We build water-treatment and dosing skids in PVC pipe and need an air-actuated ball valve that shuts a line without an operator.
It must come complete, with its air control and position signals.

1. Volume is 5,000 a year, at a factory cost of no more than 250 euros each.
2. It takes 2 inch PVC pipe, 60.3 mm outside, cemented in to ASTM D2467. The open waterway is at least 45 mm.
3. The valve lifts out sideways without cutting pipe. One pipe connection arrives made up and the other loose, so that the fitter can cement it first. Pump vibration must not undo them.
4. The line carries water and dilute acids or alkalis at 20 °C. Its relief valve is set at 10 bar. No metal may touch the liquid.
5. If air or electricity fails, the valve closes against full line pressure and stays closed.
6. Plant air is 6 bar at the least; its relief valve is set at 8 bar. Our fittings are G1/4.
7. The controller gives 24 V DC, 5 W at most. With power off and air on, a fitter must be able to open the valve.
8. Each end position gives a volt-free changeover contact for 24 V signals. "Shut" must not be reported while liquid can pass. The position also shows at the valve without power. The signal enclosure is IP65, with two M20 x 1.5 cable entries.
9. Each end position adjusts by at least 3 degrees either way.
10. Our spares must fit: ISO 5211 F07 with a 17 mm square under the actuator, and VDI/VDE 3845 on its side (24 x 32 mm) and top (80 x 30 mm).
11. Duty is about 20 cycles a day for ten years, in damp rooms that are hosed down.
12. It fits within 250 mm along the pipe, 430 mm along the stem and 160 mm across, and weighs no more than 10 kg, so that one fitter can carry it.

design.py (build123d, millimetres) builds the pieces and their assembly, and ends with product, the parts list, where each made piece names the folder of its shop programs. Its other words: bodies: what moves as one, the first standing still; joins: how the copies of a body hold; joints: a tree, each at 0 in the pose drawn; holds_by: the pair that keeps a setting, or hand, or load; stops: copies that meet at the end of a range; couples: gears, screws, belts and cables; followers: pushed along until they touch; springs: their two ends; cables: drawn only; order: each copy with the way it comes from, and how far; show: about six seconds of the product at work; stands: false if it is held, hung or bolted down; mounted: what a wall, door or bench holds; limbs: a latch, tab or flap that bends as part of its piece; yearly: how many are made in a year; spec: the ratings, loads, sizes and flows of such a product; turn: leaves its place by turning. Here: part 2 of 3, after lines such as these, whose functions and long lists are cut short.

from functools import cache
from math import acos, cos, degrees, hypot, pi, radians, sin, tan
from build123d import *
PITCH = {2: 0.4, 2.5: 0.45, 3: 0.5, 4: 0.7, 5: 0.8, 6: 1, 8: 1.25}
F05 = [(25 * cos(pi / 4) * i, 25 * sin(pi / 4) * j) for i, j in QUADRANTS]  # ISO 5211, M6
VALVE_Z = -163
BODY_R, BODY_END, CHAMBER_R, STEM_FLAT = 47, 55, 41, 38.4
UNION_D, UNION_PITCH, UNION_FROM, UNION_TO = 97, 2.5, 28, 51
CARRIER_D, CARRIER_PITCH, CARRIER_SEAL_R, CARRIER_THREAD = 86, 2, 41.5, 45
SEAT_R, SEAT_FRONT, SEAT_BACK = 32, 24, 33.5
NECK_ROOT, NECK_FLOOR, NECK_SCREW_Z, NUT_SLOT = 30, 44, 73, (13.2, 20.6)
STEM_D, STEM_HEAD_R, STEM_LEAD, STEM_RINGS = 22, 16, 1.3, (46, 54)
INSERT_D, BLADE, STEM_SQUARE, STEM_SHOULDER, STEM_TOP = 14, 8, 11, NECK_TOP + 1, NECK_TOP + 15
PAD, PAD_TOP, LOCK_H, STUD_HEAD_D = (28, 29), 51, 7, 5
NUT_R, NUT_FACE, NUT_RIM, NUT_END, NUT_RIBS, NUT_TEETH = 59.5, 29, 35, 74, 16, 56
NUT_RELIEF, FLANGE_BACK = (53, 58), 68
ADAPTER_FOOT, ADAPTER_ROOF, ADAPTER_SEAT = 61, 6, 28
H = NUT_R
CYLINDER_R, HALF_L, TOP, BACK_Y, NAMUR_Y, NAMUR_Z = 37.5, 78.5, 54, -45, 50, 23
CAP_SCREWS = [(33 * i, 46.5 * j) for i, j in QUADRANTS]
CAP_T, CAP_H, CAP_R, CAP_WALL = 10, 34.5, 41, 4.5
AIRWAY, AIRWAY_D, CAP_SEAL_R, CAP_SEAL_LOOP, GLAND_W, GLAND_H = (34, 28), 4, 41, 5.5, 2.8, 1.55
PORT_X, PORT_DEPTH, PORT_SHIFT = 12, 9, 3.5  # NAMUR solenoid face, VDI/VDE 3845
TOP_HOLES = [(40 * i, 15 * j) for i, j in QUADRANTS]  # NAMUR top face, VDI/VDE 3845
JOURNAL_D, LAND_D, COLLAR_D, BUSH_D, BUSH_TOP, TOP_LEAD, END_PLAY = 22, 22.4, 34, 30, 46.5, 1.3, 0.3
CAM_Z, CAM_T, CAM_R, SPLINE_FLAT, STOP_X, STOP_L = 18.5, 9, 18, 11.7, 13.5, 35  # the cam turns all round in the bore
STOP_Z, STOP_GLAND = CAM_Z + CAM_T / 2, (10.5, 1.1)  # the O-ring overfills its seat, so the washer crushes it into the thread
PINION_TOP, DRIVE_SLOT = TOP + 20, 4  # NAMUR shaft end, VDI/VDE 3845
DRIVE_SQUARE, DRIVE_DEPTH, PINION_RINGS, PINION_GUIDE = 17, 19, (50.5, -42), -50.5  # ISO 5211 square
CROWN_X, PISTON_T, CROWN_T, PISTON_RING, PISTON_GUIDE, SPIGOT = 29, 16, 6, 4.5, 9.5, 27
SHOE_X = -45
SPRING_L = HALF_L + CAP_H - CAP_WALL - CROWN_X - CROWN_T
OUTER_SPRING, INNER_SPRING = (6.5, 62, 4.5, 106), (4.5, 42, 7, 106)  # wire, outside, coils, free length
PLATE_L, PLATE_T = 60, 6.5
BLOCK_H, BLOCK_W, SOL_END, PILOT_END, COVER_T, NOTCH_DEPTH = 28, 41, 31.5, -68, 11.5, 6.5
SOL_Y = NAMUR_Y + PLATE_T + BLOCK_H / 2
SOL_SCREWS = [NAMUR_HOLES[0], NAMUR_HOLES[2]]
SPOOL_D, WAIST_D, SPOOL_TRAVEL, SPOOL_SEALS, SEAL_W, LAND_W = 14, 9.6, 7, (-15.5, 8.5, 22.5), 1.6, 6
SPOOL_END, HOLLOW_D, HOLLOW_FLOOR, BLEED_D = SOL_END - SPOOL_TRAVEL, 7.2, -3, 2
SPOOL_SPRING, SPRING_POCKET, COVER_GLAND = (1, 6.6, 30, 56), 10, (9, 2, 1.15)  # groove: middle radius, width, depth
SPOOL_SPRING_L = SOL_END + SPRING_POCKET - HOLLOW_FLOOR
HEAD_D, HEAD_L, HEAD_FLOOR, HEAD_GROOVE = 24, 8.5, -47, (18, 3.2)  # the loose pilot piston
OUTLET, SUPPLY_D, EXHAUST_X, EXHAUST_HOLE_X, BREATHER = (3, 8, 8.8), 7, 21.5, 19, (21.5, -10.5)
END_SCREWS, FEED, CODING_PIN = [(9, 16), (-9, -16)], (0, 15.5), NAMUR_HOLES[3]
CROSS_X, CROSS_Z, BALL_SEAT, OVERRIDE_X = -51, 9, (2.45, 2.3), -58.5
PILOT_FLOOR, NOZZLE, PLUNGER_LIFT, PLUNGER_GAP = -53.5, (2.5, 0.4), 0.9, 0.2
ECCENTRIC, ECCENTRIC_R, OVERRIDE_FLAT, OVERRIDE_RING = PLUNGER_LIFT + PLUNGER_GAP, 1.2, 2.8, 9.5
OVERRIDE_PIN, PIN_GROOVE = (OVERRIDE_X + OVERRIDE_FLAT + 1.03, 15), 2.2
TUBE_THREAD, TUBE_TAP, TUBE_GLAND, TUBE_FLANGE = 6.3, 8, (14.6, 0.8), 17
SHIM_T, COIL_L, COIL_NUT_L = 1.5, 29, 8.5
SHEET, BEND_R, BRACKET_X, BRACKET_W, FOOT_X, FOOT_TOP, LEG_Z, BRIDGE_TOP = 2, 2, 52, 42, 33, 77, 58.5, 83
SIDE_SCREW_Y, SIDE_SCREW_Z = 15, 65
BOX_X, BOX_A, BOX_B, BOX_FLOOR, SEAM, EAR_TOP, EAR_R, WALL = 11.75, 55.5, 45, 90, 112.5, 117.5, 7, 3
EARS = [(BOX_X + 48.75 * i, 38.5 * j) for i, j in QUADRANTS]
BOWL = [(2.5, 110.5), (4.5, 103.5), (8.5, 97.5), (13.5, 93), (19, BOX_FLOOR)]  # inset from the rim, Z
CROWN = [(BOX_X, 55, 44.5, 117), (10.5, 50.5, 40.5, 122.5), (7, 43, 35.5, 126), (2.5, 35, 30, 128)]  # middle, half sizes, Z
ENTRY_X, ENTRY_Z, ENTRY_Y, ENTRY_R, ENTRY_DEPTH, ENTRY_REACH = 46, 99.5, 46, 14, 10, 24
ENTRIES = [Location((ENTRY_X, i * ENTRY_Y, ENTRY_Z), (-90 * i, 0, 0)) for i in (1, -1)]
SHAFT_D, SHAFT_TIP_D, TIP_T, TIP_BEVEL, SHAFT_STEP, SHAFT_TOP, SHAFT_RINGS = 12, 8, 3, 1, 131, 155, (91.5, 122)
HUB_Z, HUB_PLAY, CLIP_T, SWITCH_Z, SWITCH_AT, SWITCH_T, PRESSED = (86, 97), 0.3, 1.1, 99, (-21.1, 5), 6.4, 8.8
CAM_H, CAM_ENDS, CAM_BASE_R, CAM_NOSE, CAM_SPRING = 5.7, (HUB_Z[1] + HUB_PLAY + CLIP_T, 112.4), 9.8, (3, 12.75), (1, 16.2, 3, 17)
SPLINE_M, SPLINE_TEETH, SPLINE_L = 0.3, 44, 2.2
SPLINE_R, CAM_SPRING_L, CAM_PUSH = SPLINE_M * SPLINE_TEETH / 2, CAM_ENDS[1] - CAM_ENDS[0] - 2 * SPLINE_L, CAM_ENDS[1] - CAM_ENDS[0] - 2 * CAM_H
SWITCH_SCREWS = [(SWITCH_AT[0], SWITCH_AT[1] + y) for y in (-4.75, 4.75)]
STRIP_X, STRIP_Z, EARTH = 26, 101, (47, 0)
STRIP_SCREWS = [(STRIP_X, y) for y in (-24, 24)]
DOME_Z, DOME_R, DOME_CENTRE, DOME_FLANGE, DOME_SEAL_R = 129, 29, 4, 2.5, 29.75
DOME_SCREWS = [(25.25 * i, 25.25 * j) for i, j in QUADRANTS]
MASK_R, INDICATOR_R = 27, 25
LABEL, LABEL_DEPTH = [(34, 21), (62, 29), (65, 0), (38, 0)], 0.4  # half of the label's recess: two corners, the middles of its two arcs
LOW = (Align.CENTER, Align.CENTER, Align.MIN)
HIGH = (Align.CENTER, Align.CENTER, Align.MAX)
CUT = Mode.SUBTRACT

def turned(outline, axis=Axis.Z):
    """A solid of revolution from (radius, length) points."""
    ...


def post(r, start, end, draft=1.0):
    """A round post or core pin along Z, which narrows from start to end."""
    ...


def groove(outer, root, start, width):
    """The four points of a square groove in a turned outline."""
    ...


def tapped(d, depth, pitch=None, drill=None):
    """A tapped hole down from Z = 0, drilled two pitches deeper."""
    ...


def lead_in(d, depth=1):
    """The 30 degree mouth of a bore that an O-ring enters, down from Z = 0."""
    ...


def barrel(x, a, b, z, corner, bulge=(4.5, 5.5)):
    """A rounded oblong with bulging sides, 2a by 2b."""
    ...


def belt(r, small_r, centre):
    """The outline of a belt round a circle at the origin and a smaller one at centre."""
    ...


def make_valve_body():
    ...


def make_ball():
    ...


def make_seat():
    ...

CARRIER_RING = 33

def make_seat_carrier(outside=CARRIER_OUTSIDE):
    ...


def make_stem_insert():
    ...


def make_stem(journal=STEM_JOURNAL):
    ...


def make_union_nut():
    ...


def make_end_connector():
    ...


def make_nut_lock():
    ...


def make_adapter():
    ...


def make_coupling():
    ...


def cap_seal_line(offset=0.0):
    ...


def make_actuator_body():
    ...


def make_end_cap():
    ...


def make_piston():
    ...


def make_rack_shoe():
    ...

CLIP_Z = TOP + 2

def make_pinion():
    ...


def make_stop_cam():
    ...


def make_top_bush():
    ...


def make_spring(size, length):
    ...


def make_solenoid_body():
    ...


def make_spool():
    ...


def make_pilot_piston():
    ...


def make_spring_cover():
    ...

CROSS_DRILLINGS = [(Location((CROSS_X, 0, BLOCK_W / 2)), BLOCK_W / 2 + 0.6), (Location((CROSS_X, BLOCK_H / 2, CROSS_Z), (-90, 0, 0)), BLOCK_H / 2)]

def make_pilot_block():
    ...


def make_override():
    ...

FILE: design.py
def make_function_plate():
    with BuildPart() as plate:  # Z = 0 lies on the actuator
        with BuildSketch():
            RectangleRounded(PLATE_L, BLOCK_W, 2.5)
        extrude(amount=PLATE_T, taper=1)
        with BuildSketch():  # the hollow lets the spring rooms breathe the actuator's own exhaust
            RectangleRounded(PLATE_L - 4, BLOCK_W - 4, 1)
            with Locations((PORT_X, 0)):
                Circle(11.5, mode=CUT)
            with Locations(*[(x, -z) for x, z in SOL_SCREWS]):
                Circle(5, mode=CUT)
            for i, mode in ((1, Mode.ADD), (-1, CUT)):  # room for the coding pin, and a boss that meets it if the plate is turned round
                with Locations((i * CODING_PIN[0], -i * CODING_PIN[1])):
                    Circle(3, mode=mode)
            with Locations((-PORT_X, 0)), PolarLocations(9.3, 4, 45):  # posts back the blanked outlet's seal
                Circle(2, mode=CUT)
        extrude(amount=PLATE_T - 3, taper=1, mode=CUT)
        with Locations((PORT_X, 0)):
            add(turned([(0, 0), (9.8, 0), (9.8, 1.55), (7, 1.55), (6.9, PLATE_T - 3), (4, PLATE_T - 3), (4, PLATE_T), (0, PLATE_T)]), mode=CUT)
        with Locations((PORT_X, 0, PLATE_T), (-PORT_X, 0, PLATE_T)):  # the second outlet is blanked
            Cylinder(6.5, 1.15, align=HIGH, mode=CUT)
        with Locations(*[(x, -z) for x, z in SOL_SCREWS]):
            add(post(2.85, 0, PLATE_T), mode=CUT)
        with Locations((BREATHER[0], -BREATHER[1])):
            add(post(1.5, 0, PLATE_T), mode=CUT)
    return plate.part


def make_coil_plate():
    with BuildPart() as plate:
        with BuildSketch():
            RectangleRounded(BLOCK_H, BLOCK_W, 1)
            Circle(TUBE_FLANGE / 2 + 0.1, mode=CUT)
        extrude(amount=SHIM_T)
    return plate.part


# ---------------------------------------------------------------- Bracket and switch box

def make_bracket_foot():
    with BuildPart() as foot:
        with BuildSketch(Plane.XZ) as section:
            Polygon((FOOT_X, TOP), (BRACKET_X + SHEET, TOP), (BRACKET_X + SHEET, FOOT_TOP), (BRACKET_X, FOOT_TOP), (BRACKET_X, TOP + SHEET), (FOOT_X, TOP + SHEET), align=None)
            fillet(section.vertices().sort_by_distance((BRACKET_X, TOP + SHEET))[0], BEND_R)
            fillet(section.vertices().sort_by_distance((BRACKET_X + SHEET, TOP))[0], BEND_R + SHEET)
        extrude(amount=BRACKET_W / 2, both=True)
        fillet(foot.edges().filter_by(Axis.Z).group_by(Axis.X)[0], 6)
        fillet(foot.edges().filter_by(Axis.X).group_by(Axis.Z)[-1], 2)
        with Locations(*[(x, y, TOP + SHEET) for x, y in TOP_HOLES if x > 0]):
            Hole(2.75)
        with Locations(Plane.YZ.offset(BRACKET_X + SHEET)), Locations((SIDE_SCREW_Y, SIDE_SCREW_Z), (-SIDE_SCREW_Y, SIDE_SCREW_Z)):
            Hole(2.25)
    return foot.part


BRIDGE_WING = [(-27, BRACKET_W / 2), (-22, 25), (22, 25), (27, BRACKET_W / 2)]


def make_bracket_bridge():
    with BuildPart() as bridge:
        with BuildSketch(Plane.XZ) as section:
            for inset, mode in ((0, Mode.ADD), (SHEET, CUT)):
                with Locations((0, BRIDGE_TOP - inset)):
                    RectangleRounded(2 * (BRACKET_X - inset), 60, BEND_R + SHEET - inset, align=(Align.CENTER, Align.MAX), mode=mode)
            split(bisect_by=Plane.ZX.offset(LEG_Z))
        extrude(amount=BRACKET_W / 2, both=True)
        with BuildSketch(Plane.XY.offset(BRIDGE_TOP)):
            with PolarLocations(0, 2):
                Polygon(*BRIDGE_WING[::-1], align=None)
        extrude(amount=-SHEET)
        with Locations((0, 0, BRIDGE_TOP)):
            Hole(10)
            with Locations(*F05):
                Hole(3.3)
        with Locations(Plane.YZ), Locations((SIDE_SCREW_Y, SIDE_SCREW_Z), (-SIDE_SCREW_Y, SIDE_SCREW_Z)):
            Hole(2)  # tapped M4 in the sheet, three pitches; the screws' tips stand free inside
    return bridge.part


def box_line(inset, z):
    """The box's outline, drawn in from the rim."""
    return barrel(BOX_X, BOX_A - inset, BOX_B - inset, z, 30 - inset)


def box_rim(height):
    """The flange of base or cover with its four ears, from the seam."""
    with BuildPart() as rim:
        loft([barrel(BOX_X, BOX_A - d, BOX_B - d, z, 14) for d, z in ((0, SEAM), (0.04 * abs(height), SEAM + height))], ruled=True)
        with Locations(*EARS):
            add(post(EAR_R + 0.2, SEAM, SEAM + height, 2))
    return rim.part


def trough(r, half_length, top):
    """The U-shaped channel between the two cable entries."""
    with BuildPart() as channel:
        with BuildSketch(Plane.XZ):
            with BuildLine():
                lean = (top - ENTRY_Z) * 0.04
                Polyline((ENTRY_X - r, ENTRY_Z), (ENTRY_X - r - lean, top), (ENTRY_X + r + lean, top), (ENTRY_X + r, ENTRY_Z))
                ThreePointArc((ENTRY_X - r, ENTRY_Z), (ENTRY_X, ENTRY_Z - r + 0.5), (ENTRY_X + r, ENTRY_Z))
            make_face()
        extrude(amount=half_length, both=True)
    return channel.part


BASE_POSTS = [(SWITCH_SCREWS, 2, SWITCH_Z, 4.5), (STRIP_SCREWS, 2.5, STRIP_Z, 6.5), ([EARTH], 4, STRIP_Z, 7)]  # places, thread, top, its depth
BASE_THREADS, BOX_THREAD, DOME_THREAD = [*BASE_POSTS, (EARS, 5, SEAM, 9.5)], 10, 6.7


@cache
def base_casting():
    with BuildPart() as base:
        loft([box_line(*row) for row in BOWL])
        add(box_rim(-2.5))
        with Locations(*EARS):
            add(post(EAR_R, SEAM - 2.5, 98, 2))
        add(trough(ENTRY_R, ENTRY_Y, SEAM))
        with Locations(*F05):
            add(post(6.5, BOX_FLOOR + 2, BRIDGE_TOP, 3))
        add(post(9.5, BOX_FLOOR + 1, HUB_Z[0], 3))
        with BuildPart(mode=CUT):
            loft([box_line(5.5, SEAM + 1), *[box_line(inset + 3 * cos(a), z + 3 * sin(a)) for (inset, z), a in zip(BOWL[1:], (0.4, 0.7, 0.95, pi / 2))]])
            with BuildPart():
                add(trough(ENTRY_R - WALL, ENTRY_Y, SEAM + 1))
                loft([box_line(5.7, SEAM + 1), box_line(7, BRIDGE_TOP)], ruled=True, mode=Mode.INTERSECT)
            add(post(10, BOX_FLOOR, HUB_Z[1], 3), mode=CUT)
            with Locations(*F05):
                add(post(6, BOX_FLOOR, SWITCH_Z - 0.5, 3), mode=CUT)
            for places, d, top, _ in BASE_POSTS:
                with Locations(*places):
                    add(post(d / 2 + 2.6, BRIDGE_TOP, top, 2.5), mode=CUT)
        with BuildSketch(Plane.XY.offset(SEAM)):  # groove for the seal
            add(box_line(1.7, 0))
            add(box_line(3.8, 0), mode=CUT)
        extrude(amount=-1.15, mode=CUT)
        with Locations(*ENTRIES):
            add(post(8.9, 0, -ENTRY_REACH, 2), mode=CUT)
        add(post(SHAFT_D / 2 - 0.3, *HUB_Z, 2), mode=CUT)
        with Locations(*EARS):
            add(post(1.95, SEAM, SEAM - 10, 1.5), mode=CUT)
        with Locations(*F05):
            add(post(2.35, BRIDGE_TOP, BRIDGE_TOP + 10.5, 1.5), mode=CUT)
    return base.part


def make_box_base():
    with BuildPart() as base:
        add(base_casting())
        add(post(SHAFT_D / 2, *HUB_Z, 0), mode=CUT)
        with Locations((0, 0, HUB_Z[1])):
            add(lead_in(SHAFT_D), mode=CUT)
        for places, d, top, depth in BASE_THREADS:
            with Locations(*[(x, y, top) for x, y in places]):
                add(tapped(d, depth), mode=CUT)
        with Locations(*[Location((x, y, BRIDGE_TOP), (180, 0, 0)) for x, y in F05]):
            add(tapped(6, BOX_THREAD), mode=CUT)
        with Locations(*ENTRIES):
            Cylinder(10, ENTRY_DEPTH, align=HIGH, mode=CUT)  # conduit entries, M20 x 1.5
            Cylinder(9.25, ENTRY_REACH, align=HIGH, mode=CUT)
    return base.part


@cache
def cover_casting():
    with BuildPart() as cover:
        crown = loft([barrel(x, a, b, z, 14 + 3 * k) for k, (x, a, b, z) in enumerate(CROWN)])
        with BuildPart(mode=CUT):  # recess for the label
            with BuildSketch(Plane.XY.offset(EAR_TOP)) as label:
                with BuildLine():
                    inner, outer = [ThreePointArc((x, y), middle, (x, -y)) for (x, y), middle in zip(LABEL, LABEL[:1:-1])]
                    Line(inner @ 0, outer @ 0)
                    Line(inner @ 1, outer @ 1)
                make_face()
                fillet(label.vertices(), 2.5)
            extrude(amount=DOME_Z - EAR_TOP)
            add(Pos(0, 0, -LABEL_DEPTH) * crown, mode=CUT)
        with Locations(*EARS):
            add(post(6.5, DOME_Z, SEAM, 3), mode=CUT)
        add(box_rim(EAR_TOP - SEAM))
        add(post(32.8, EAR_TOP, DOME_Z, 2))
        with Locations(*DOME_SCREWS):
            add(post(5.8, EAR_TOP, DOME_Z, 2.5))
        with BuildPart(mode=CUT):
            loft([box_line(5.4, SEAM - 1), *[barrel(x, a - w, b - w, z - h, 24) for (x, a, b, z), w, h in zip(CROWN, (5.6, 4, 2, 1), (0, 1.8, 2.8, 3))]], ruled=True)
            add(post(9.5, DOME_Z, EAR_TOP, 3), mode=CUT)
            with Locations(*DOME_SCREWS):
                add(post(5, DOME_Z, EAR_TOP, 3), mode=CUT)
        with BuildSketch(Plane.XY.offset(DOME_Z)):  # groove for the dome's seal, and two keyways for the mask
            Circle(DOME_SEAL_R + 1.05)
            Circle(DOME_SEAL_R - 1.05, mode=CUT)
            with PolarLocations(MASK_R - 1, 2):
                Rectangle(2.2, 6.4)
        extrude(amount=-1.15, mode=CUT)
        with Locations(*EARS):
            add(post(3, EAR_TOP, SEAM, 3), mode=CUT)
        add(post(SHAFT_D / 2 - 0.3, DOME_Z, EAR_TOP, 2), mode=CUT)
        with Locations(*DOME_SCREWS):
            add(post(1.5, DOME_Z, DOME_Z - 7, 1.5), mode=CUT)
    return cover.part


def make_box_cover():
    with BuildPart() as cover:
        add(cover_casting())
        add(post(SHAFT_D / 2, DOME_Z, EAR_TOP, 0), mode=CUT)
        with Locations(Location((0, 0, EAR_TOP), (180, 0, 0))):
            add(lead_in(SHAFT_D), mode=CUT)
        with Locations(*[(x, y, DOME_Z) for x, y in DOME_SCREWS]):
            add(tapped(4, DOME_THREAD), mode=CUT)
    return cover.part


SHAFT_R, TANG = SHAFT_D / 2 - 0.03, (PINION_TOP - 3.3, PINION_TOP + 0.8)
SHAFT_CLIPS = (HUB_Z[0] - HUB_PLAY - CLIP_T, HUB_Z[1] + HUB_PLAY, CAM_ENDS[1])
CLIP_GROOVES = [groove(SHAFT_R, 4.5, z - 0.025, CLIP_T + 0.05) for z in SHAFT_CLIPS]
RING_GROOVES = [groove(SHAFT_R, 4.75, z - 1.1, 2.2) for z in SHAFT_RINGS]
SPLINE_BANDS = [(SPLINE_R + SPLINE_M, CLIP_GROOVES[1][2][1]), *groove(SPLINE_R + SPLINE_M, SHAFT_R, CAM_ENDS[0] + SPLINE_L, CAM_SPRING_L), (SPLINE_R + SPLINE_M, CLIP_GROOVES[2][0][1])]
SHAFT_TIP = [(SHAFT_R, SHAFT_STEP - 1), (SHAFT_R - 0.5, SHAFT_STEP), (SHAFT_TIP_D / 2, SHAFT_STEP), (SHAFT_TIP_D / 2, SHAFT_TOP - 0.5), (SHAFT_TIP_D / 2 - 0.5, SHAFT_TOP)]
SHAFT_OUTLINE = [(0, TANG[0]), (SHAFT_R, TANG[0]), *CLIP_GROOVES[0], *RING_GROOVES[0], *CLIP_GROOVES[1][:3], *SPLINE_BANDS, *CLIP_GROOVES[2][1:], *RING_GROOVES[1], *SHAFT_TIP, (0, SHAFT_TOP)]


def serration(root, tip, play):
    """The cams' spline, one tooth on +X; play thickens each flank."""
    half = lambda r: (pi * SPLINE_M / 4 + play - (r - SPLINE_R) * tan(radians(20))) / r
    corners = [(r, 2 * pi * k / SPLINE_TEETH + side * half(r)) for k in range(SPLINE_TEETH) for r, side in ((root, -1), (tip, -1), (tip, 1), (root, 1))]
    return Face(Wire.make_polygon([(r * cos(a), r * sin(a)) for r, a in corners]))

def make_box_shaft():
    with BuildPart() as shaft:
        add(turned(SHAFT_OUTLINE))
        with BuildSketch(Plane.XY.offset(CAM_ENDS[0])):
            Circle(SPLINE_R + 1)
            add(serration(SPLINE_R - 1.25 * SPLINE_M, SPLINE_R + SPLINE_M + 0.05, 0), mode=CUT)
        extrude(amount=CAM_ENDS[1] - CAM_ENDS[0], mode=CUT)
        with Locations((0, 0, TANG[1])), PolarLocations(DRIVE_SLOT / 2 - 0.05 + 2.5, 2):
            Box(5, 14, 5, align=HIGH, mode=CUT)  # NAMUR tang
        with BuildSketch(Plane.XZ):  # a bevelled blade drives the indicator
            Polygon((TIP_T / 2, SHAFT_STEP + 8), (5, SHAFT_STEP + 8), (5, SHAFT_TOP), (TIP_T / 2 - TIP_BEVEL, SHAFT_TOP), (TIP_T / 2, SHAFT_TOP - TIP_BEVEL / tan(pi / 6)), align=None)
            mirror(about=Plane.YZ)
        extrude(amount=SHAFT_TIP_D, both=True, mode=CUT)
    return shaft.part


def make_switch_cam():
    with BuildPart() as cam:
        with BuildSketch():
            add(belt(CAM_BASE_R, CAM_NOSE[0], (CAM_NOSE[1] - CAM_NOSE[0], 0)))
        extrude(amount=CAM_H, taper=0.5)
        with BuildSketch():
            add(serration(SPLINE_R - 0.6 * SPLINE_M, SPLINE_R + 1.2 * SPLINE_M, 0.04))
        extrude(amount=SPLINE_L, mode=CUT)
        add(post(CAM_SPRING[1] / 2 + 0.25, CAM_H, SPLINE_L), mode=CUT)
    return cam.part


def bell(r, start):
    """A half ball about the dome's centre, on a drafted skirt."""
    with BuildPart() as shape:
        with BuildSketch(Plane.XZ):
            with BuildLine():
                edge = (r * cos(0.03), DOME_CENTRE + r * sin(0.03))
                Polyline((0, DOME_CENTRE + r), (0, start), (edge[0] + (edge[1] - start) * 0.03, start), edge)
                RadiusArc((0, DOME_CENTRE + r), edge, r)
            make_face()
        revolve()
    return shape.part


def sectors(turn, hub_r, start):
    """Two opposite quarters of a bell, from its hub outward and from start upward."""
    with BuildPart() as quarters:
        with BuildSketch(Plane.XY.offset(start)):
            with PolarLocations(0, 2, turn):
                Polygon((0, 0), (40, -40), (40, 40), align=None)
            Circle(hub_r, mode=CUT)
        extrude(amount=DOME_R + DOME_CENTRE, taper=-1)
    return quarters.part


def make_dome():
    with BuildPart() as dome:
        with BuildSketch():
            Circle(DOME_SEAL_R + 2)
            with Locations(*DOME_SCREWS):
                Circle(5.2)
        extrude(amount=DOME_FLANGE, taper=2)
        add(bell(DOME_R, 0))
        add(bell(MASK_R + 0.2, -1), mode=CUT)
        with Locations(*DOME_SCREWS):
            Hole(2.25)
    return dome.part


def make_mask():
    with BuildPart() as mask:
        add(bell(MASK_R, 0))
        add(bell(MASK_R - 1.5, -1), mode=CUT)
        add(sectors(90, 7.5, DOME_FLANGE), mode=CUT)
        with PolarLocations(MASK_R - 0.8, 2):
            Box(1.2, 6, 1, align=HIGH)  # keys
    return mask.part


def make_indicator():
    top, mouth, r = SHAFT_TOP - DOME_Z, SHAFT_STEP + 10 - DOME_Z, SHAFT_TIP_D / 2
    with BuildPart() as indicator:  # a full shell; CLOSED and OPEN are printed on its quarters in turn
        add(bell(INDICATOR_R, 0.5))
        add(bell(INDICATOR_R - 1.5, -1), mode=CUT)
        add(post(5.8, top + 1.5, mouth, 0.6))
        with BuildPart(mode=CUT):  # the slot's funnel turns the indicator into line as the cover goes on
            with BuildSketch(Plane.XZ):
                half = [(5.5, mouth), (TIP_T / 2 + 0.12, mouth + 9), (TIP_T / 2 + 0.07, top)]
                Polygon(*half, *[(-x, z) for x, z in half[::-1]], align=None)
            extrude(amount=SHAFT_TIP_D, both=True)
            add(turned([(0, mouth), (r + 0.8, mouth), (r + 0.22, mouth + 1), (r + 0.1, top), (0, top)]), mode=Mode.INTERSECT)
    return indicator.part


# ---------------------------------------------------------------- Bought parts

def make_ring(bore, outside, thick):
    return turned([(bore / 2, 0), (outside / 2, 0), (outside / 2, thick), (bore / 2, thick)])


def make_o_ring(bore, cord):
    return Solid.make_torus((bore + cord) / 2, cord / 2)


def make_laid_ring(line, cord):
    """An O-ring laid along a groove that isn't round."""
    path = line.outer_wire()
    return Solid.sweep(Face(Wire.make_circle(cord / 2, Plane(path @ 0, z_dir=path % 0))), path)


def make_spool_seal():
    """A seal that grips the floor of its deep groove; its Z-shaped web folds, so its round crest presses lightly on the bore."""
    with BuildPart() as seal:
        add(make_ring(WAIST_D, SPOOL_D + 0.44, SEAL_W))
        fillet(seal.edges().filter_by(GeomType.CIRCLE), 0.4 * SEAL_W)
        for r, face, floor in ((5.65, 0, 1), (6.35, SEAL_W, SEAL_W - 1)):
            add(turned([(r - 0.25, face), (r + 0.25, face), (r, floor)]), mode=CUT)
    return Pos(0, 0, -SEAL_W / 2) * seal.part


def make_lip_seal():
    """A U-cup, its lips toward Z = 0."""
    root, r = HEAD_GROOVE[0] / 2, HEAD_D / 2
    return turned([(root - 0.1, 0), (root + 0.6, 0), (root + 1.4, 1.5), (r - 1.4, 1.5), (r - 0.45, 0), (r + 0.2, 0), (r - 0.3, 1.5), (r - 0.3, 2.8), (root + 0.1, 2.8)])


def make_guide_ring(outside):
    with BuildPart() as ring:
        add(make_ring(outside - 3, outside - 0.05, 4))
        Box(outside, 1, 4, align=(Align.MIN, Align.CENTER, Align.MIN), mode=CUT)
    return ring.part


SOCKET_HEADS = {3: (5.5, 2.5), 5: (8.5, 4), 6: (10, 5), 8: (13, 6)}  # ISO 4762: head, key
HEXAGONS = {5: (8, 3.5), 6: (10, 4), 8: (13, 5.3)}  # ISO 4017: across flats, height
PAN_HEADS = {2: (4, 1.6), 2.5: (5, 2.1), 4: (8, 3.1)}  # ISO 7045: head, height


def hexagon(flats, height):
    r = flats / 2
    with BuildPart() as head:
        with BuildSketch():
            RegularPolygon(r, 6, major_radius=False)
        extrude(amount=height)
        add(turned([(0, 0), (1.2 * r, 0), (1.2 * r, height - 0.15 * r), (0.95 * r, height), (0, height)]), mode=Mode.INTERSECT)
    return head.part


def cross_recess(d, top):
    with BuildPart() as recess:
        with Locations((0, 0, top)), PolarLocations(0, 2, angular_range=180):
            Box(d * 1.1, d * 0.22, d * 0.55, align=HIGH)
        add(turned([(0, top - d * 0.55), (d * 0.15, top - d * 0.55), (d * 0.53, top), (0, top)]), mode=Mode.INTERSECT)
    return recess.part


def make_socket_screw(d, length):
    head, key = SOCKET_HEADS[d]
    with BuildPart() as screw:
        Cylinder(head / 2, d, align=LOW)
        fillet(screw.edges().group_by(Axis.Z)[-1], d / 10)
        Cylinder(d / 2, length, align=HIGH)
        with BuildSketch(Plane.XY.offset(d)):
            RegularPolygon(key / 2, 6, major_radius=False)
        extrude(amount=-0.55 * d, mode=CUT)
    return screw.part


def make_hexagon_bolt(d, length, cross=False):
    with BuildPart() as bolt:
        add(hexagon(*HEXAGONS[d]))
        Cylinder(d / 2, length, align=HIGH)
        if cross:
            add(cross_recess(d, HEXAGONS[d][1]), mode=CUT)
    return bolt.part


def make_pan_screw(d, length):
    head, height = PAN_HEADS[d]
    with BuildPart() as screw:
        Cylinder(head / 2, height, align=LOW)
        fillet(screw.edges().group_by(Axis.Z)[-1], 0.58 * height)
        Cylinder(d / 2, length, align=HIGH)
        add(cross_recess(d, height), mode=CUT)
    return screw.part


def make_nut(d, height):
    return hexagon(HEXAGONS[d][0], height) - post(d / 2, 0, height, 0)


def make_lock_nut():
    return make_nut(6, 5.2) + turned([(3, 5.2), (4.7, 5.2), (4.7, 6.3), (4, 7), (3, 7)])


def make_circlip():
    with BuildPart() as clip:
        with BuildSketch():
            with Locations((0, 0.55)):
                Circle(12.75)
            with Locations((0, -10.5)):
                Rectangle(11.6, 8)
            Circle(14.7, mode=Mode.INTERSECT)
            Circle(10.5, mode=CUT)
            Rectangle(3.6, 20, align=(Align.CENTER, Align.MAX), mode=CUT)
            with Locations((-3.8, -12.1), (3.8, -12.1)):
                Circle(1, mode=CUT)
        extrude(amount=1.2)
    return clip.part


def make_e_clip():
    with BuildPart() as clip:
        add(make_ring(9, 18.5, CLIP_T))
        Box(10, 7.6, 3, align=(Align.MIN, Align.CENTER, Align.CENTER), mode=CUT)
    return clip.part


def make_spring_pin():
    with BuildPart() as pin:
        add(make_ring(1.2, 2, 18))
        Box(2, 0.24, 18, align=(Align.MIN, Align.CENTER, Align.MIN), mode=CUT)
    return pin.part


def make_conduit_plug():
    with BuildPart() as plug:
        add(turned([(0, -8), (10, -8), (10, 0), (11.25, 0), (11.25, 2), (8.5, 2), (8, -6.5), (0, -6.5)]))
        fillet(plug.edges().group_by(Axis.Z)[-1], 0.8)
    return plug.part


TUBE_END = SHIM_T + COIL_L + COIL_NUT_L - 1
PLUNGER_TIP = PILOT_END - PILOT_FLOOR
PLUNGER_SHOULDER = PILOT_END - OVERRIDE_X + ECCENTRIC_R + PLUNGER_GAP


def make_armature_tube():
    core = 14 + PLUNGER_LIFT  # Z = 0 lies on the pilot block; the core is drilled to vent the pilot air
    with BuildPart() as tube:
        add(turned([(4.05, -TUBE_THREAD), (6, -TUBE_THREAD), (6, 0), (TUBE_FLANGE / 2, 0), (TUBE_FLANGE / 2, SHIM_T - 0.1), (4.5, SHIM_T - 0.1),
                    (4.5, SHIM_T + COIL_L - 1), (4, SHIM_T + COIL_L - 1), (4, TUBE_END), (0.6, TUBE_END), (0.6, core), (4.05, core)]))
        with PolarLocations(9, 2):
            Box(2, 10, SHIM_T, align=LOW, mode=CUT)  # flats for a 16 mm spanner
    return tube.part


def make_plunger():
    return turned([(0, PLUNGER_TIP), (2.2, PLUNGER_TIP), (2.2, PLUNGER_SHOULDER), (4, PLUNGER_SHOULDER), (4, 14), (0, 14)])


def make_coil():
    with BuildPart() as coil:
        with BuildSketch():
            with Locations((0, -3)):
                RectangleRounded(22, 29, 2)
            Circle(4.55, mode=CUT)
        extrude(amount=COIL_L)
    return coil.part


def make_coil_plug():
    with BuildPart() as plug:
        with Locations((0, -17.5, 2)):
            Box(21, 29, 26, align=(Align.CENTER, Align.MAX, Align.MIN))
        fillet(plug.edges().filter_by(lambda e: e.center().Y < -18), 1.5)
        with Locations((0, -36, 26)):
            Cylinder(11.25, 16.5, align=LOW)  # conduit hub
        fillet(plug.edges().group_by(Axis.Z)[-1], 1)
        with Locations((0, -36, 42.5)):
            Hole(9, 12)
        with Locations((10.5, -35, 15), (-10.5, -35, 15)):
            Box(1, 16, 15, mode=CUT)  # label fields
    return plug.part


def make_coil_nut():
    with BuildPart() as nut:
        add(make_ring(8, 20, COIL_NUT_L))
        fillet(nut.faces().sort_by(Axis.Z)[-1].outer_wire().edges(), 1)
        with Locations((0, 0, 1.5)), PolarLocations(11.5, 10):
            Cylinder(2.2, COIL_NUT_L, align=LOW, mode=CUT)
        with Locations(Location((0, 0, COIL_NUT_L - 2), (0, 0, 210)) * Rot(0, 90, 0)):
            Cylinder(0.75, 11, align=LOW, mode=CUT)  # vent for the pilot air
    return nut.part


LEVER_HINGE, SWITCH_TAGS = (-8.6, 7.6), (-8, 0.8, 8)


def make_switch_case():
    with BuildPart() as case:
        with Locations((0, 2.2)):
            Box(19.8, 10.2, SWITCH_T, align=LOW)
        with Locations((-4.75, 0), (4.75, 0)):
            Hole(1.175)
        with Locations((*LEVER_HINGE, SWITCH_T / 2)):
            Cylinder(0.65, 3.8, mode=CUT)
    return case.part


def make_switch_lever():
    with BuildPart() as lever:
        Cylinder(0.6, 3.6)
        Box(16, 0.3, 3.6, align=(Align.MIN, Align.CENTER, Align.CENTER))
    return lever.part


def make_switch_tags():
    with BuildPart() as tags:
        with Locations(*[(x, -6.1, SWITCH_T / 2) for x in SWITCH_TAGS]):
            Box(0.5, 6.4, 3.2)
    return tags.part


def make_strip_housing():
    with BuildPart() as housing:
        Box(61, 5.1, 2.5, align=LOW)
        with GridLocations(8, 1, 8, 1):
            Box(7, 16.5, 6.4, align=LOW)
            with Locations((0, -4.2), (0, 4.2)):
                Cylinder(3.05, 13, align=LOW)
            with Locations((0, -4.2, 3.4), (0, 4.2, 3.4)):
                Cylinder(2.05, 13, align=LOW, mode=CUT)
            with Locations((0, 0, 3.4)):
                Cylinder(2.23, 17, rotation=(90, 0, 0), mode=CUT)
        with GridLocations(8, 1, 7, 1):
            Hole(1.35)
    return housing.part


def make_strip_clamps():
    with BuildPart() as clamps:
        with GridLocations(8, 1, 8, 1):
            with Locations((0, 0, 3.4)):
                Cylinder(2.2, 12.5, rotation=(90, 0, 0))
            with Locations((0, -4.2, 3.4), (0, 4.2, 3.4)):
                Cylinder(2, 7, align=LOW)
            with Locations((0, 0, 3.4)):
                Cylinder(1.4, 13, rotation=(90, 0, 0), mode=CUT)
    return clamps.part


# ---------------------------------------------------------------- Assembly

LYING = Location((0, 0, H), (90, 0, 0))
VALVE, SOLENOID = LYING * Pos(0, 0, VALVE_Z), LYING * Pos(0, SOL_Y, NAMUR_Z)
TO_X, TO_MINUS_X, TO_Y, TO_MINUS_Y, DOWN = Rot(0, 90, 0), Rot(0, -90, 0), Rot(-90, 0, 0), Rot(90, 0, 0), Rot(180, 0, 0)
SIDES = [LYING, LYING * Rot(0, 0, 180)]  # right, left
PISTONS = [side * Pos(CROWN_X, 0, 0) for side in SIDES]
CAPS = [side * Location(Plane.YZ.offset(HALF_L)) for side in SIDES]
PIPE_ENDS = [VALVE * TO_MINUS_X, VALVE * TO_X]  # left, right
LOCK = VALVE * Pos(0, PAD_TOP, 0) * TO_Y
PLATE = LYING * Pos(0, NAMUR_Y, NAMUR_Z) * TO_Y
PILOT = SOLENOID * Location(Plane((PILOT_END, 0, 0), (0, -1, 0), (-1, 0, 0)))
STOPS = [LYING * Pos(x, BACK_Y, STOP_Z) * TO_MINUS_Y for x in (STOP_X, -STOP_X)]
NECK = [VALVE * Pos(0, 0, NECK_SCREW_Z) * way for way in (TO_MINUS_X, TO_X)]
SWITCHES = [LYING * Location((*SWITCH_AT, SWITCH_Z + k * SWITCH_T), (0, 0, -90)) for k in (0, 1)]
# Shut, the lower cam stands two teeth off its crest; open, the upper stands one: each switch trips in the last degrees of travel.
SWITCH_CAMS = [LYING * Location((0, 0, CAM_ENDS[0]), (0, 0, 180 + 2 * 360 / SPLINE_TEETH)), LYING * Location((0, 0, CAM_ENDS[1]), (0, 0, 90 - 360 / SPLINE_TEETH)) * DOWN]
STRIP = LYING * Location((STRIP_X, 0, STRIP_Z), (0, 0, 90))


def on(places, z, frame=LYING):
    return [frame * Pos(x, y, z) for x, y in places]


def copies(piece, places):
    return [place * piece for place in places]


if __name__ == "__main__":
    assembly = Compound(children=[
        VALVE * make_valve_body(),  # Valve body-1
        VALVE * TO_MINUS_Y * make_ball(),  # Ball-1
        *copies(make_seat(), PIPE_ENDS),  # Seat
        *copies(make_o_ring(54.5, 2.5), [end * Pos(0, 0, SEAT_BACK + 1) for end in PIPE_ENDS]),  # Seat O-ring
        PIPE_ENDS[1] * make_seat_carrier(),  # Seat carrier-1
        PIPE_ENDS[1] * Pos(0, 0, CARRIER_RING) * make_o_ring(78, 3),  # Carrier O-ring-1
        *copies(make_o_ring(57, 3), [PIPE_ENDS[0] * Pos(0, 0, BODY_END - 1.15), PIPE_ENDS[1] * Pos(0, 0, BODY_END - 0.8)]),  # Union O-ring
        PIPE_ENDS[0] * make_end_connector(),  # End connector-1
        PIPE_ENDS[0] * make_union_nut(),  # Union nut-1
        LOCK * make_nut_lock(),  # Nut lock-1
        VALVE * make_stem(),  # Stem-1
        VALVE * make_stem_insert(),  # Stem insert-1
        VALVE * Pos(0, 0, STEM_FLAT - 1) * make_ring(22.2, 26, 1),  # Stem washer-1
        *copies(make_o_ring(18, 2.5), [VALVE * Pos(0, 0, z) for z in STEM_RINGS]),  # Stem O-ring
        *copies(DOWN * make_lock_nut(), [side * Pos(0, 0, NUT_SLOT[1] - 0.17) for side in NECK]),  # Neck nut
        *copies(make_ring(6.4, 12, 1.6), [side * Pos(0, 0, ADAPTER_SEAT) for side in NECK]),  # Neck washer
        *copies(make_socket_screw(6, 18), [side * Pos(0, 0, ADAPTER_SEAT + 1.6) for side in NECK]),  # Neck screw
        VALVE * make_adapter(),  # Adapter-1
        *copies(make_ring(6.4, 8, ADAPTER_ROOF), on(F05, -TOP - ADAPTER_ROOF)),  # Adapter sleeve
        *copies(DOWN * make_ring(6.1, 9.9, 1.6), on(F05, -TOP - ADAPTER_ROOF)),  # Adapter washer
        *copies(DOWN * make_socket_screw(6, 16), on(F05, -TOP - ADAPTER_ROOF - 1.6)),  # Adapter screw
        VALVE * Pos(0, 0, STEM_SHOULDER) * make_coupling(),  # Coupling-1
        LYING * make_actuator_body(),  # Actuator body-1
        *copies(make_end_cap(), CAPS),  # End cap
        *copies(make_laid_ring(cap_seal_line(), 2), [LYING * Location(Plane.YZ.offset(i * (HALF_L - GLAND_H / 2))) for i in (1, -1)]),  # Cap O-ring
        *copies(make_ring(8.1, 12.7, 2), [p for cap in CAPS for p in on(CAP_SCREWS, CAP_T, cap)]),  # Cap washer
        *copies(make_socket_screw(8, 50), [p for cap in CAPS for p in on(CAP_SCREWS, CAP_T + 2, cap)]),  # Cap screw
        *copies(make_piston(), PISTONS),  # Piston
        *copies(Pos(PISTON_RING, 0, 0) * TO_X * make_o_ring(69.5, 3), PISTONS),  # Piston O-ring
        *copies(Pos(PISTON_GUIDE, 0, 0) * TO_X * make_guide_ring(2 * CYLINDER_R), PISTONS),  # Piston guide ring
        *copies(Pos(SHOE_X, 0, 0) * TO_MINUS_Y * make_rack_shoe(), PISTONS),  # Rack shoe
        *copies(Pos(CROWN_T, 0, 0) * TO_X * make_spring(OUTER_SPRING, SPRING_L), PISTONS),  # Outer spring
        *copies(Pos(CROWN_T, 0, 0) * TO_X * make_spring(INNER_SPRING, SPRING_L), PISTONS),  # Inner spring
        LYING * make_pinion(),  # Pinion-1
        LYING * Pos(0, 0, CAM_Z) * make_stop_cam(),  # Stop cam-1
        LYING * make_top_bush(),  # Top bush-1
        LYING * Pos(0, 0, PINION_RINGS[0]) * make_o_ring(18, 2.5),  # Top O-ring-1
        LYING * Pos(0, 0, PINION_RINGS[1]) * make_o_ring(30, 2.5),  # Bottom O-ring-1
        LYING * Pos(0, 0, PINION_GUIDE) * make_guide_ring(COLLAR_D),  # Pinion guide ring-1
        LYING * Pos(0, 0, TOP) * make_ring(22.2, 37, 1),  # Thrust washer-1
        LYING * Pos(0, 0, TOP + 1) * make_ring(22.2, 36, 1),  # Pinion washer-1
        LYING * Pos(0, 0, CLIP_Z) * make_circlip(),  # Pinion circlip-1
        *copies(Pos(0, 0, STOP_L + CAM_R + BACK_Y) * make_hexagon_bolt(8, STOP_L), STOPS),  # Stop bolt
        *copies(Pos(0, 0, -STOP_GLAND[1] / 2) * make_o_ring(8, 1.5), STOPS),  # Stop O-ring
        *copies(make_ring(8.4, 16, 1.6), STOPS),  # Stop washer
        *copies(Pos(0, 0, 1.6) * make_nut(8, 4), STOPS),  # Stop nut
        PLATE * Pos(CODING_PIN[0], -CODING_PIN[1], 3) * post(2.5, 0, -10, 0),  # Coding pin-1
        PLATE * make_function_plate(),  # Function plate-1
        PLATE * Pos(PORT_X, 0, 0.78) * make_o_ring(15.5, 2),  # Port O-ring-1
        *copies(make_o_ring(10, 1.5), on([(PORT_X, 0), (-PORT_X, 0)], PLATE_T - 0.58, PLATE)),  # Outlet O-ring
        SOLENOID * make_solenoid_body(),  # Solenoid body-1
        *copies(TO_Y * make_socket_screw(5, 35), [SOLENOID * Pos(x, BLOCK_H / 2 - NOTCH_DEPTH, z) for x, z in SOL_SCREWS]),  # Solenoid screw
        SOLENOID * make_spool(),  # Spool-1
        *copies(make_spool_seal(), [SOLENOID * Pos(x, 0, 0) * TO_X for x in SPOOL_SEALS]),  # Spool seal

        SOLENOID * Pos(HOLLOW_FLOOR, 0, 0) * TO_X * make_spring(SPOOL_SPRING, SPOOL_SPRING_L),  # Spool spring-1
        SOLENOID * make_spring_cover(),  # Spring cover-1
        SOLENOID * Pos(SOL_END + COVER_GLAND[2] / 2, 0, 0) * TO_X * make_o_ring(17, 1.5),  # Spring cover O-ring-1
        *copies(TO_X * make_socket_screw(3, 12), [SOLENOID * Pos(SOL_END + COVER_T - 5.5, y, z) for y, z in END_SCREWS]),  # Spring cover screw
        SOLENOID * make_pilot_block(),  # Pilot block-1
        *copies(TO_MINUS_X * make_socket_screw(3, 30), [SOLENOID * Pos(PILOT_END + 12.5, y, z) for y, z in END_SCREWS]),  # Pilot screw
        SOLENOID * make_pilot_piston(),  # Pilot piston-1
        SOLENOID * Pos(HEAD_FLOOR + 2, 0, 0) * TO_X * make_lip_seal(),  # Pilot seal-1
        SOLENOID * Pos(0.48 - SOL_END, *FEED) * TO_X * make_o_ring(2.5, 1.2),  # Feed O-ring-1
        *copies(Solid.make_sphere(1.25), [SOLENOID * mouth * Pos(0, 0, -1.25) for mouth, _ in CROSS_DRILLINGS]),  # Sealing ball
        SOLENOID * Pos(OVERRIDE_X, 0, 0) * make_override(),  # Override-1
        SOLENOID * Pos(OVERRIDE_X, 0, OVERRIDE_RING) * make_o_ring(4, 1.2),  # Override O-ring-1
        SOLENOID * Pos(OVERRIDE_PIN[0], -BLOCK_H / 2, OVERRIDE_PIN[1]) * TO_Y * make_spring_pin(),  # Override pin-1
        PILOT * make_armature_tube(),  # Armature tube-1
        PILOT * Pos(0, 0, -TUBE_GLAND[1] / 2) * make_o_ring(12, 1),  # Tube O-ring-1
        PILOT * make_plunger(),  # Plunger-1
        PILOT * make_coil_plate(),  # Coil plate-1
        PILOT * Pos(0, 0, SHIM_T) * make_coil(),  # Coil-1
        PILOT * Pos(0, 0, SHIM_T) * make_coil_plug(),  # Coil plug-1
        PILOT * Pos(0, 0, SHIM_T + COIL_L) * make_coil_nut(),  # Coil nut-1
        *copies(make_bracket_foot(), SIDES),  # Bracket foot
        *copies(make_ring(5.3, 10, 1), on(TOP_HOLES, TOP + SHEET)),  # Foot washer
        *copies(make_hexagon_bolt(5, 10), on(TOP_HOLES, TOP + SHEET + 1)),  # Foot bolt
        LYING * make_bracket_bridge(),  # Bracket bridge-1
        *copies(TO_X * make_pan_screw(4, 8), [side * Pos(BRACKET_X + SHEET, i * SIDE_SCREW_Y, SIDE_SCREW_Z) for side in SIDES for i in (1, -1)]),  # Bracket screw
        *copies(DOWN * make_ring(6.4, 12, 1.6), on(F05, BRIDGE_TOP - SHEET)),  # Box washer
        *copies(DOWN * make_hexagon_bolt(6, 12), on(F05, BRIDGE_TOP - SHEET - 1.6)),  # Box bolt
        LYING * make_box_base(),  # Box base-1
        *copies(make_conduit_plug(), [LYING * entry for entry in ENTRIES]),  # Conduit plug
        LYING * make_box_shaft(),  # Box shaft-1
        *copies(make_o_ring(9.5, 1.5), [LYING * Pos(0, 0, z) for z in SHAFT_RINGS]),  # Shaft O-ring
        *copies(make_e_clip(), [LYING * Pos(0, 0, z) for z in SHAFT_CLIPS]),  # Shaft clip
        *copies(make_switch_cam(), SWITCH_CAMS),  # Switch cam
        LYING * Pos(0, 0, CAM_ENDS[0] + SPLINE_L) * make_spring(CAM_SPRING, CAM_SPRING_L),  # Cam spring-1
        *copies(make_switch_case(), SWITCHES),  # Switch case
        *copies(make_switch_lever(), [place * Location((*LEVER_HINGE, SWITCH_T / 2), (0, 0, 12.5 - down)) for place, down in zip(SWITCHES, (PRESSED, 0))]),  # Switch lever
        *copies(make_switch_tags(), SWITCHES),  # Switch tags
        *copies(make_pan_screw(2, 16), on(SWITCH_SCREWS, SWITCH_Z + 2 * SWITCH_T)),  # Switch screw
        STRIP * make_strip_housing(),  # Terminal strip-1
        STRIP * make_strip_clamps(),  # Terminal clamps-1
        *copies(make_pan_screw(2.5, 12), on(STRIP_SCREWS, STRIP_Z + 6.4)),  # Strip screw
        LYING * Pos(*EARTH, STRIP_Z) * make_ring(4.3, 9, 0.8),  # Earth washer-1
        LYING * Pos(*EARTH, STRIP_Z + 0.8) * make_pan_screw(4, 6),  # Earth screw-1
        LYING * make_laid_ring(box_line(2.75, SEAM - 0.58), 1.5),  # Box O-ring-1
        LYING * make_box_cover(),  # Box cover-1
        *copies(make_ring(5.3, 10, 1), on(EARS, EAR_TOP)),  # Cover washer
        *copies(make_hexagon_bolt(5, 14, cross=True), on(EARS, EAR_TOP + 1)),  # Cover screw
        LYING * Pos(0, 0, DOME_Z) * make_indicator(),  # Indicator-1
        LYING * Pos(0, 0, DOME_Z) * make_mask(),  # Mask-1
        LYING * Pos(0, 0, DOME_Z - 0.58) * make_o_ring(58, 1.5),  # Dome O-ring-1
        LYING * Pos(0, 0, DOME_Z) * make_dome(),  # Dome-1
        *copies(make_pan_screw(4, 8), on(DOME_SCREWS, DOME_Z + DOME_FLANGE)),  # Dome screw
    ])


# ---------------------------------------------------------------- Product

def at(frame, x=0.0, y=0.0, z=0.0):
    return [round(v, 3) for v in (frame * Pos(x, y, z)).position]


def made(name, material, finish, **more):
    return {name: {"folder": name.lower().replace(" ", "_"), "material": material, "finish": finish, **more}}


def bought(name, what, material=None, finish="stainless steel", **more):
    return {name: {"bought": what, "finish": finish, **({"material": material} if material else {}), **more}}


def o_ring(name, size, rubber="NBR"):
    return bought(name, f"ORING {size}", f"rubber {rubber}", "black rubber")


def thread(male, d, pitch, start, end):
    return {"male": male, "d": d, "pitch": pitch, "from": start, "to": end}


def each(name, first, last=None):
    return [f"{name}-{k}" for k in (range(first, last + 1) if last else range(1, first + 1))]


def put(names, way=None, travel=30, **more):
    return {"put": names if isinstance(names, list) else [names], **({"from": way, "travel": travel} if way else {}), **more}


def group(name, *steps):
    return {"group": name, "steps": list(steps)}


RIGHT, LEFT, UP, UNDER, FRONT, REAR = [1, 0, 0], [-1, 0, 0], [0, 0, 1], [0, 0, -1], [0, -1, 0], [0, 1, 0]
GREY, BLACK, BLACK_PAINT, STAINLESS = "#636b78 plastic", "#26262a plastic", "#1c1d22 paint", "stainless steel"
SWITCH = "SPDT lever microswitch 20 x 10 x 6.4, 5 A 250 V"
TERMINALS = "screw terminal strip, 8 ways at 8 mm, 450 V 24 A"
ARMATURE = "solenoid pilot armature 3/2 NC, 9 mm tube with sprung plunger, 10 bar"
COIL = "solenoid coil 22 mm, 24 V DC 4 W, with form B conduit plug"


def switch_wire(k, n, colour):
    """From tag n of switch k, round the shaft, to its own pole of the strip."""
    side, pole = 1 - 2 * k, (3 - n if k == 0 else -1 - n) * 8 - 4 + 8 * k
    tag, z = at(SWITCHES[k], SWITCH_TAGS[n], -8.5, SWITCH_T / 2), SWITCH_Z + 14.5
    lane = side * (18 + 2.5 * (2 - n if k == 0 else n))
    return {"d": 1.4, "finish": f"{colour} plastic", "through": [
        ["frame", tag, FRONT], ["frame", at(LYING, -27.5 - n, lane * 0.75, z), [0, 0, side]], ["frame", at(LYING, -10, lane, z), RIGHT],
        ["frame", at(LYING, 8, lane, z), RIGHT], ["frame", at(LYING, STRIP_X - 11, pole, z - 5), REAR],
        ["frame", at(LYING, STRIP_X - 8, pole, STRIP_Z + 3.4), RIGHT], ["frame", at(LYING, STRIP_X - 4, pole, STRIP_Z + 3.4), RIGHT]]}


product = {
    "name": "Air-actuated 2 inch PVC ball valve with solenoid valve and switch box",
    "yearly": 5000,
    "pieces": {
        **made("Valve body", "PVC", GREY, set=True, threads=[thread(True, UNION_D, UNION_PITCH, [-UNION_TO, 0, 0], [-UNION_FROM, 0, 0]),
                                                             thread(False, CARRIER_D, CARRIER_PITCH, [BODY_END, 0, 0], [CARRIER_THREAD - 2, 0, 0])]),
        **made("Ball", "PVC", GREY),
        **made("Seat", "PTFE", "white plastic"),
        **made("Seat carrier", "PVC", GREY, threads=[thread(True, CARRIER_D, CARRIER_PITCH, [0, 0, BODY_END], [0, 0, CARRIER_THREAD])]),
        **made("End connector", "PVC", GREY),
        **made("Union nut", "PVC", GREY, threads=[thread(False, UNION_D, UNION_PITCH, [0, 0, NUT_FACE], [0, 0, NUT_RELIEF[0]])]),
        **made("Nut lock", "acetal (POM)", BLACK),
        **made("Stem", "PVC", GREY),
        **made("Stem insert", "stainless steel 420", STAINLESS),
        **made("Adapter", "PP-GF30", "#3a3a3e plastic"),
        **made("Coupling", "stainless steel 303", STAINLESS),
        **made("Actuator body", "aluminium 6063-T6", "#7d7973 anodised aluminium",
               threads=[thread(False, 8, PITCH[8], [x, BACK_Y + STOP_GLAND[1], STOP_Z], [x, BACK_Y + 12, STOP_Z]) for x in (STOP_X, -STOP_X)]),
        **made("End cap", "aluminium A380", BLACK_PAINT),
        **made("Piston", "aluminium A380", "aluminium"),
        **made("Rack shoe", "PA6", "white plastic"),
        **made("Outer spring", "spring steel", "blackened steel"),
        **made("Inner spring", "spring steel", "blackened steel"),
        **made("Pinion", "steel C45", "nickel"),
        **made("Stop cam", "sintered steel", "blackened steel"),
        **made("Top bush", "acetal (POM)", "white plastic"),
        **made("Function plate", "PA6-GF30", BLACK),
        **made("Solenoid body", "aluminium 6061-T6", "#26262a anodised aluminium"),
        **made("Spool", "aluminium 6061-T6", "aluminium"),
        **made("Spool spring", "stainless spring steel 301", STAINLESS),
        **made("Pilot piston", "acetal (POM)", "white plastic"),
        **made("Spring cover", "aluminium 6061-T6", "#26262a anodised aluminium"),
        **made("Pilot block", "aluminium 6061-T6", "#333338 anodised aluminium"),
        **made("Override", "stainless steel 303", STAINLESS),
        **made("Coil plate", "stainless steel 430", STAINLESS),
        **made("Bracket foot", "structural steel S355", BLACK_PAINT),
        **made("Bracket bridge", "structural steel S355", BLACK_PAINT),
        **made("Box base", "aluminium A380", BLACK_PAINT),
        **made("Box cover", "aluminium A380", BLACK_PAINT),
        **made("Box shaft", "stainless steel 303", STAINLESS),
        **made("Switch cam", "ABS", "yellow plastic"),
        **made("Cam spring", "stainless spring steel 301", STAINLESS),
        **made("Indicator", "ABS", "#d8222a plastic"),
        **made("Mask", "ABS", "#1c1d22 plastic"),
        **made("Dome", "PC", "clear"),
        **o_ring("Seat O-ring", "54.5x2.5", "EPDM"), **o_ring("Carrier O-ring", "78x3", "EPDM"), **o_ring("Union O-ring", "57x3", "EPDM"),
        **o_ring("Stem O-ring", "18x2.5", "EPDM"), **o_ring("Piston O-ring", "69.5x3"), **o_ring("Top O-ring", "18x2.5"), **o_ring("Bottom O-ring", "30x2.5"),
        **o_ring("Port O-ring", "15.5x2"), **o_ring("Outlet O-ring", "10x1.5"), **o_ring("Spring cover O-ring", "17x1.5"),
        **bought("Spool seal", "pneumatic spool valve Z-profile seal 14 x 9.6 x 1.6, greased", "rubber NBR", "black rubber"),
        **bought("Pilot seal", "pneumatic piston lip seal, U-cup 24 x 18 x 2.8, greased", "rubber NBR", "black rubber"),
        **o_ring("Tube O-ring", "12x1"), **o_ring("Feed O-ring", "2.5x1.2"), **o_ring("Override O-ring", "4x1.2"), **o_ring("Shaft O-ring", "9.5x1.5"), **o_ring("Dome O-ring", "58x1.5"),
        **bought("Cap O-ring", "O-ring 82 x 2 NBR, laid in its groove", "rubber NBR", "black rubber"),
        **bought("Box O-ring", "O-ring 102 x 1.5 NBR, laid in its groove", "rubber NBR", "black rubber"),
        **bought("Stem washer", "PTFE thrust washer 22.2 x 26 x 1", "PTFE", "white plastic"),
        **bought("Thrust washer", "acetal thrust washer 22.2 x 37 x 1", "acetal (POM)", "white plastic"),
        **bought("Pinion washer", "stainless shim washer 22.2 x 36 x 1", "stainless steel 304"),
        **bought("Pinion circlip", "shaft circlip DIN 471 22 x 1.2, groove 21 x 1.3", "stainless spring steel 301", flexible=True),
        **bought("Piston guide ring", "split guide ring 75 x 72 x 4", "acetal (POM)", "white plastic", flexible=True),
        **bought("Pinion guide ring", "split guide ring 34 x 31 x 4", "acetal (POM)", "white plastic", flexible=True),
        **bought("Neck nut", "ISO7040 M6"), **bought("Neck screw", "ISO4762 M6x18"), **bought("Neck washer", "ISO7089 M6"), **bought("Adapter screw", "ISO4762 M6x16"),
        **bought("Adapter sleeve", "compression limiter for M6, 6.4 x 8 x 6", "stainless steel 304"),
        **bought("Adapter washer", "spring lock washer M6, DIN 7980, square section, 6.1 x 9.9 x 1.6", "stainless spring steel 301"),
        # Threaded to the head, the cap screws take hold before the springs touch the cap
        **bought("Cap screw", "hexagon socket cap screw M8 x 50, fully threaded, A2-70", "stainless steel 304", threads=[thread(True, 8, PITCH[8], [0, 0, 0], [0, 0, -50])]),
        **bought("Cap washer", "spring lock washer M8, DIN 7980, square section, 8.1 x 12.7 x 2", "stainless spring steel 301"),
        **bought("Stop bolt", f"ISO4017 M8x{STOP_L}"), **bought("Stop nut", "ISO4035 M8"), **bought("Stop washer", "ISO7089 M8"), **o_ring("Stop O-ring", "8x1.5"),
        **bought("Coding pin", "ISO4026 M5x10"), **bought("Solenoid screw", "ISO4762 M5x35"), **bought("Spring cover screw", "ISO4762 M3x12"), **bought("Pilot screw", "ISO4762 M3x30"),
        **bought("Sealing ball", "BALL 2.5"), **bought("Override pin", "slotted spring pin ISO 8752 2 x 18", "spring steel", "zinc steel"),
        **bought("Armature tube", ARMATURE, "stainless steel 430", threads=[thread(True, 12, 1, [0, 0, 0], [0, 0, -TUBE_THREAD]),
                                                                           thread(True, 8, 0.75, [0, 0, SHIM_T + COIL_L - 1], [0, 0, TUBE_END])]),
        **bought("Plunger", ARMATURE, "stainless steel 430"),
        # The installer wires the coil through its plug from a fused 24 V supply; no lead comes with it
        **bought("Coil", COIL, "pa6 over copper", BLACK, grams=55), **bought("Coil plug", COIL, "pa6", BLACK, grams=25),
        **bought("Coil nut", "fluted coil nut M8 x 0.75", "pa6", BLACK, threads=[thread(False, 8, 0.75, [0, 0, 0], [0, 0, COIL_NUT_L])]),
        # The screws of the bracket and of the solenoid valve are set with thread-locker, which isn't drawn
        **bought("Foot bolt", "ISO4017 M5x10"), **bought("Foot washer", "ISO7089 M5"), **bought("Bracket screw", "ISO7045 M4x8"),
        **bought("Box bolt", "ISO4017 M6x12"), **bought("Box washer", "ISO7089 M6"), **bought("Shaft clip", "DIN6799 9"),
        # Transport plugs: the box is IP65 once glands or sealed plugs take their place
        **bought("Conduit plug", "threaded protection plug M20 x 1.5", "LDPE", "#ee3038 plastic", threads=[thread(True, 20, 1.5, [0, 0, 0], [0, 0, -8])]),
        **bought("Switch screw", "ISO7045 M2x16"), **bought("Strip screw", "ISO7045 M2.5x12"),
        # The field cable's earth goes under this screw; the bare, faced seam carries it on to the cover
        **bought("Earth screw", "ISO7045 M4x6"), **bought("Earth washer", "ISO7089 M4"),
        **bought("Switch case", SWITCH, "pbt", BLACK, grams=1.3), **bought("Switch lever", SWITCH, "stainless steel 301", grams=0.15),
        **bought("Switch tags", SWITCH, "brass", "silver-plated", grams=0.28),
        **bought("Terminal strip", TERMINALS, "pa6", "white plastic", grams=7), **bought("Terminal clamps", TERMINALS, "brass", "brass", grams=10.7),
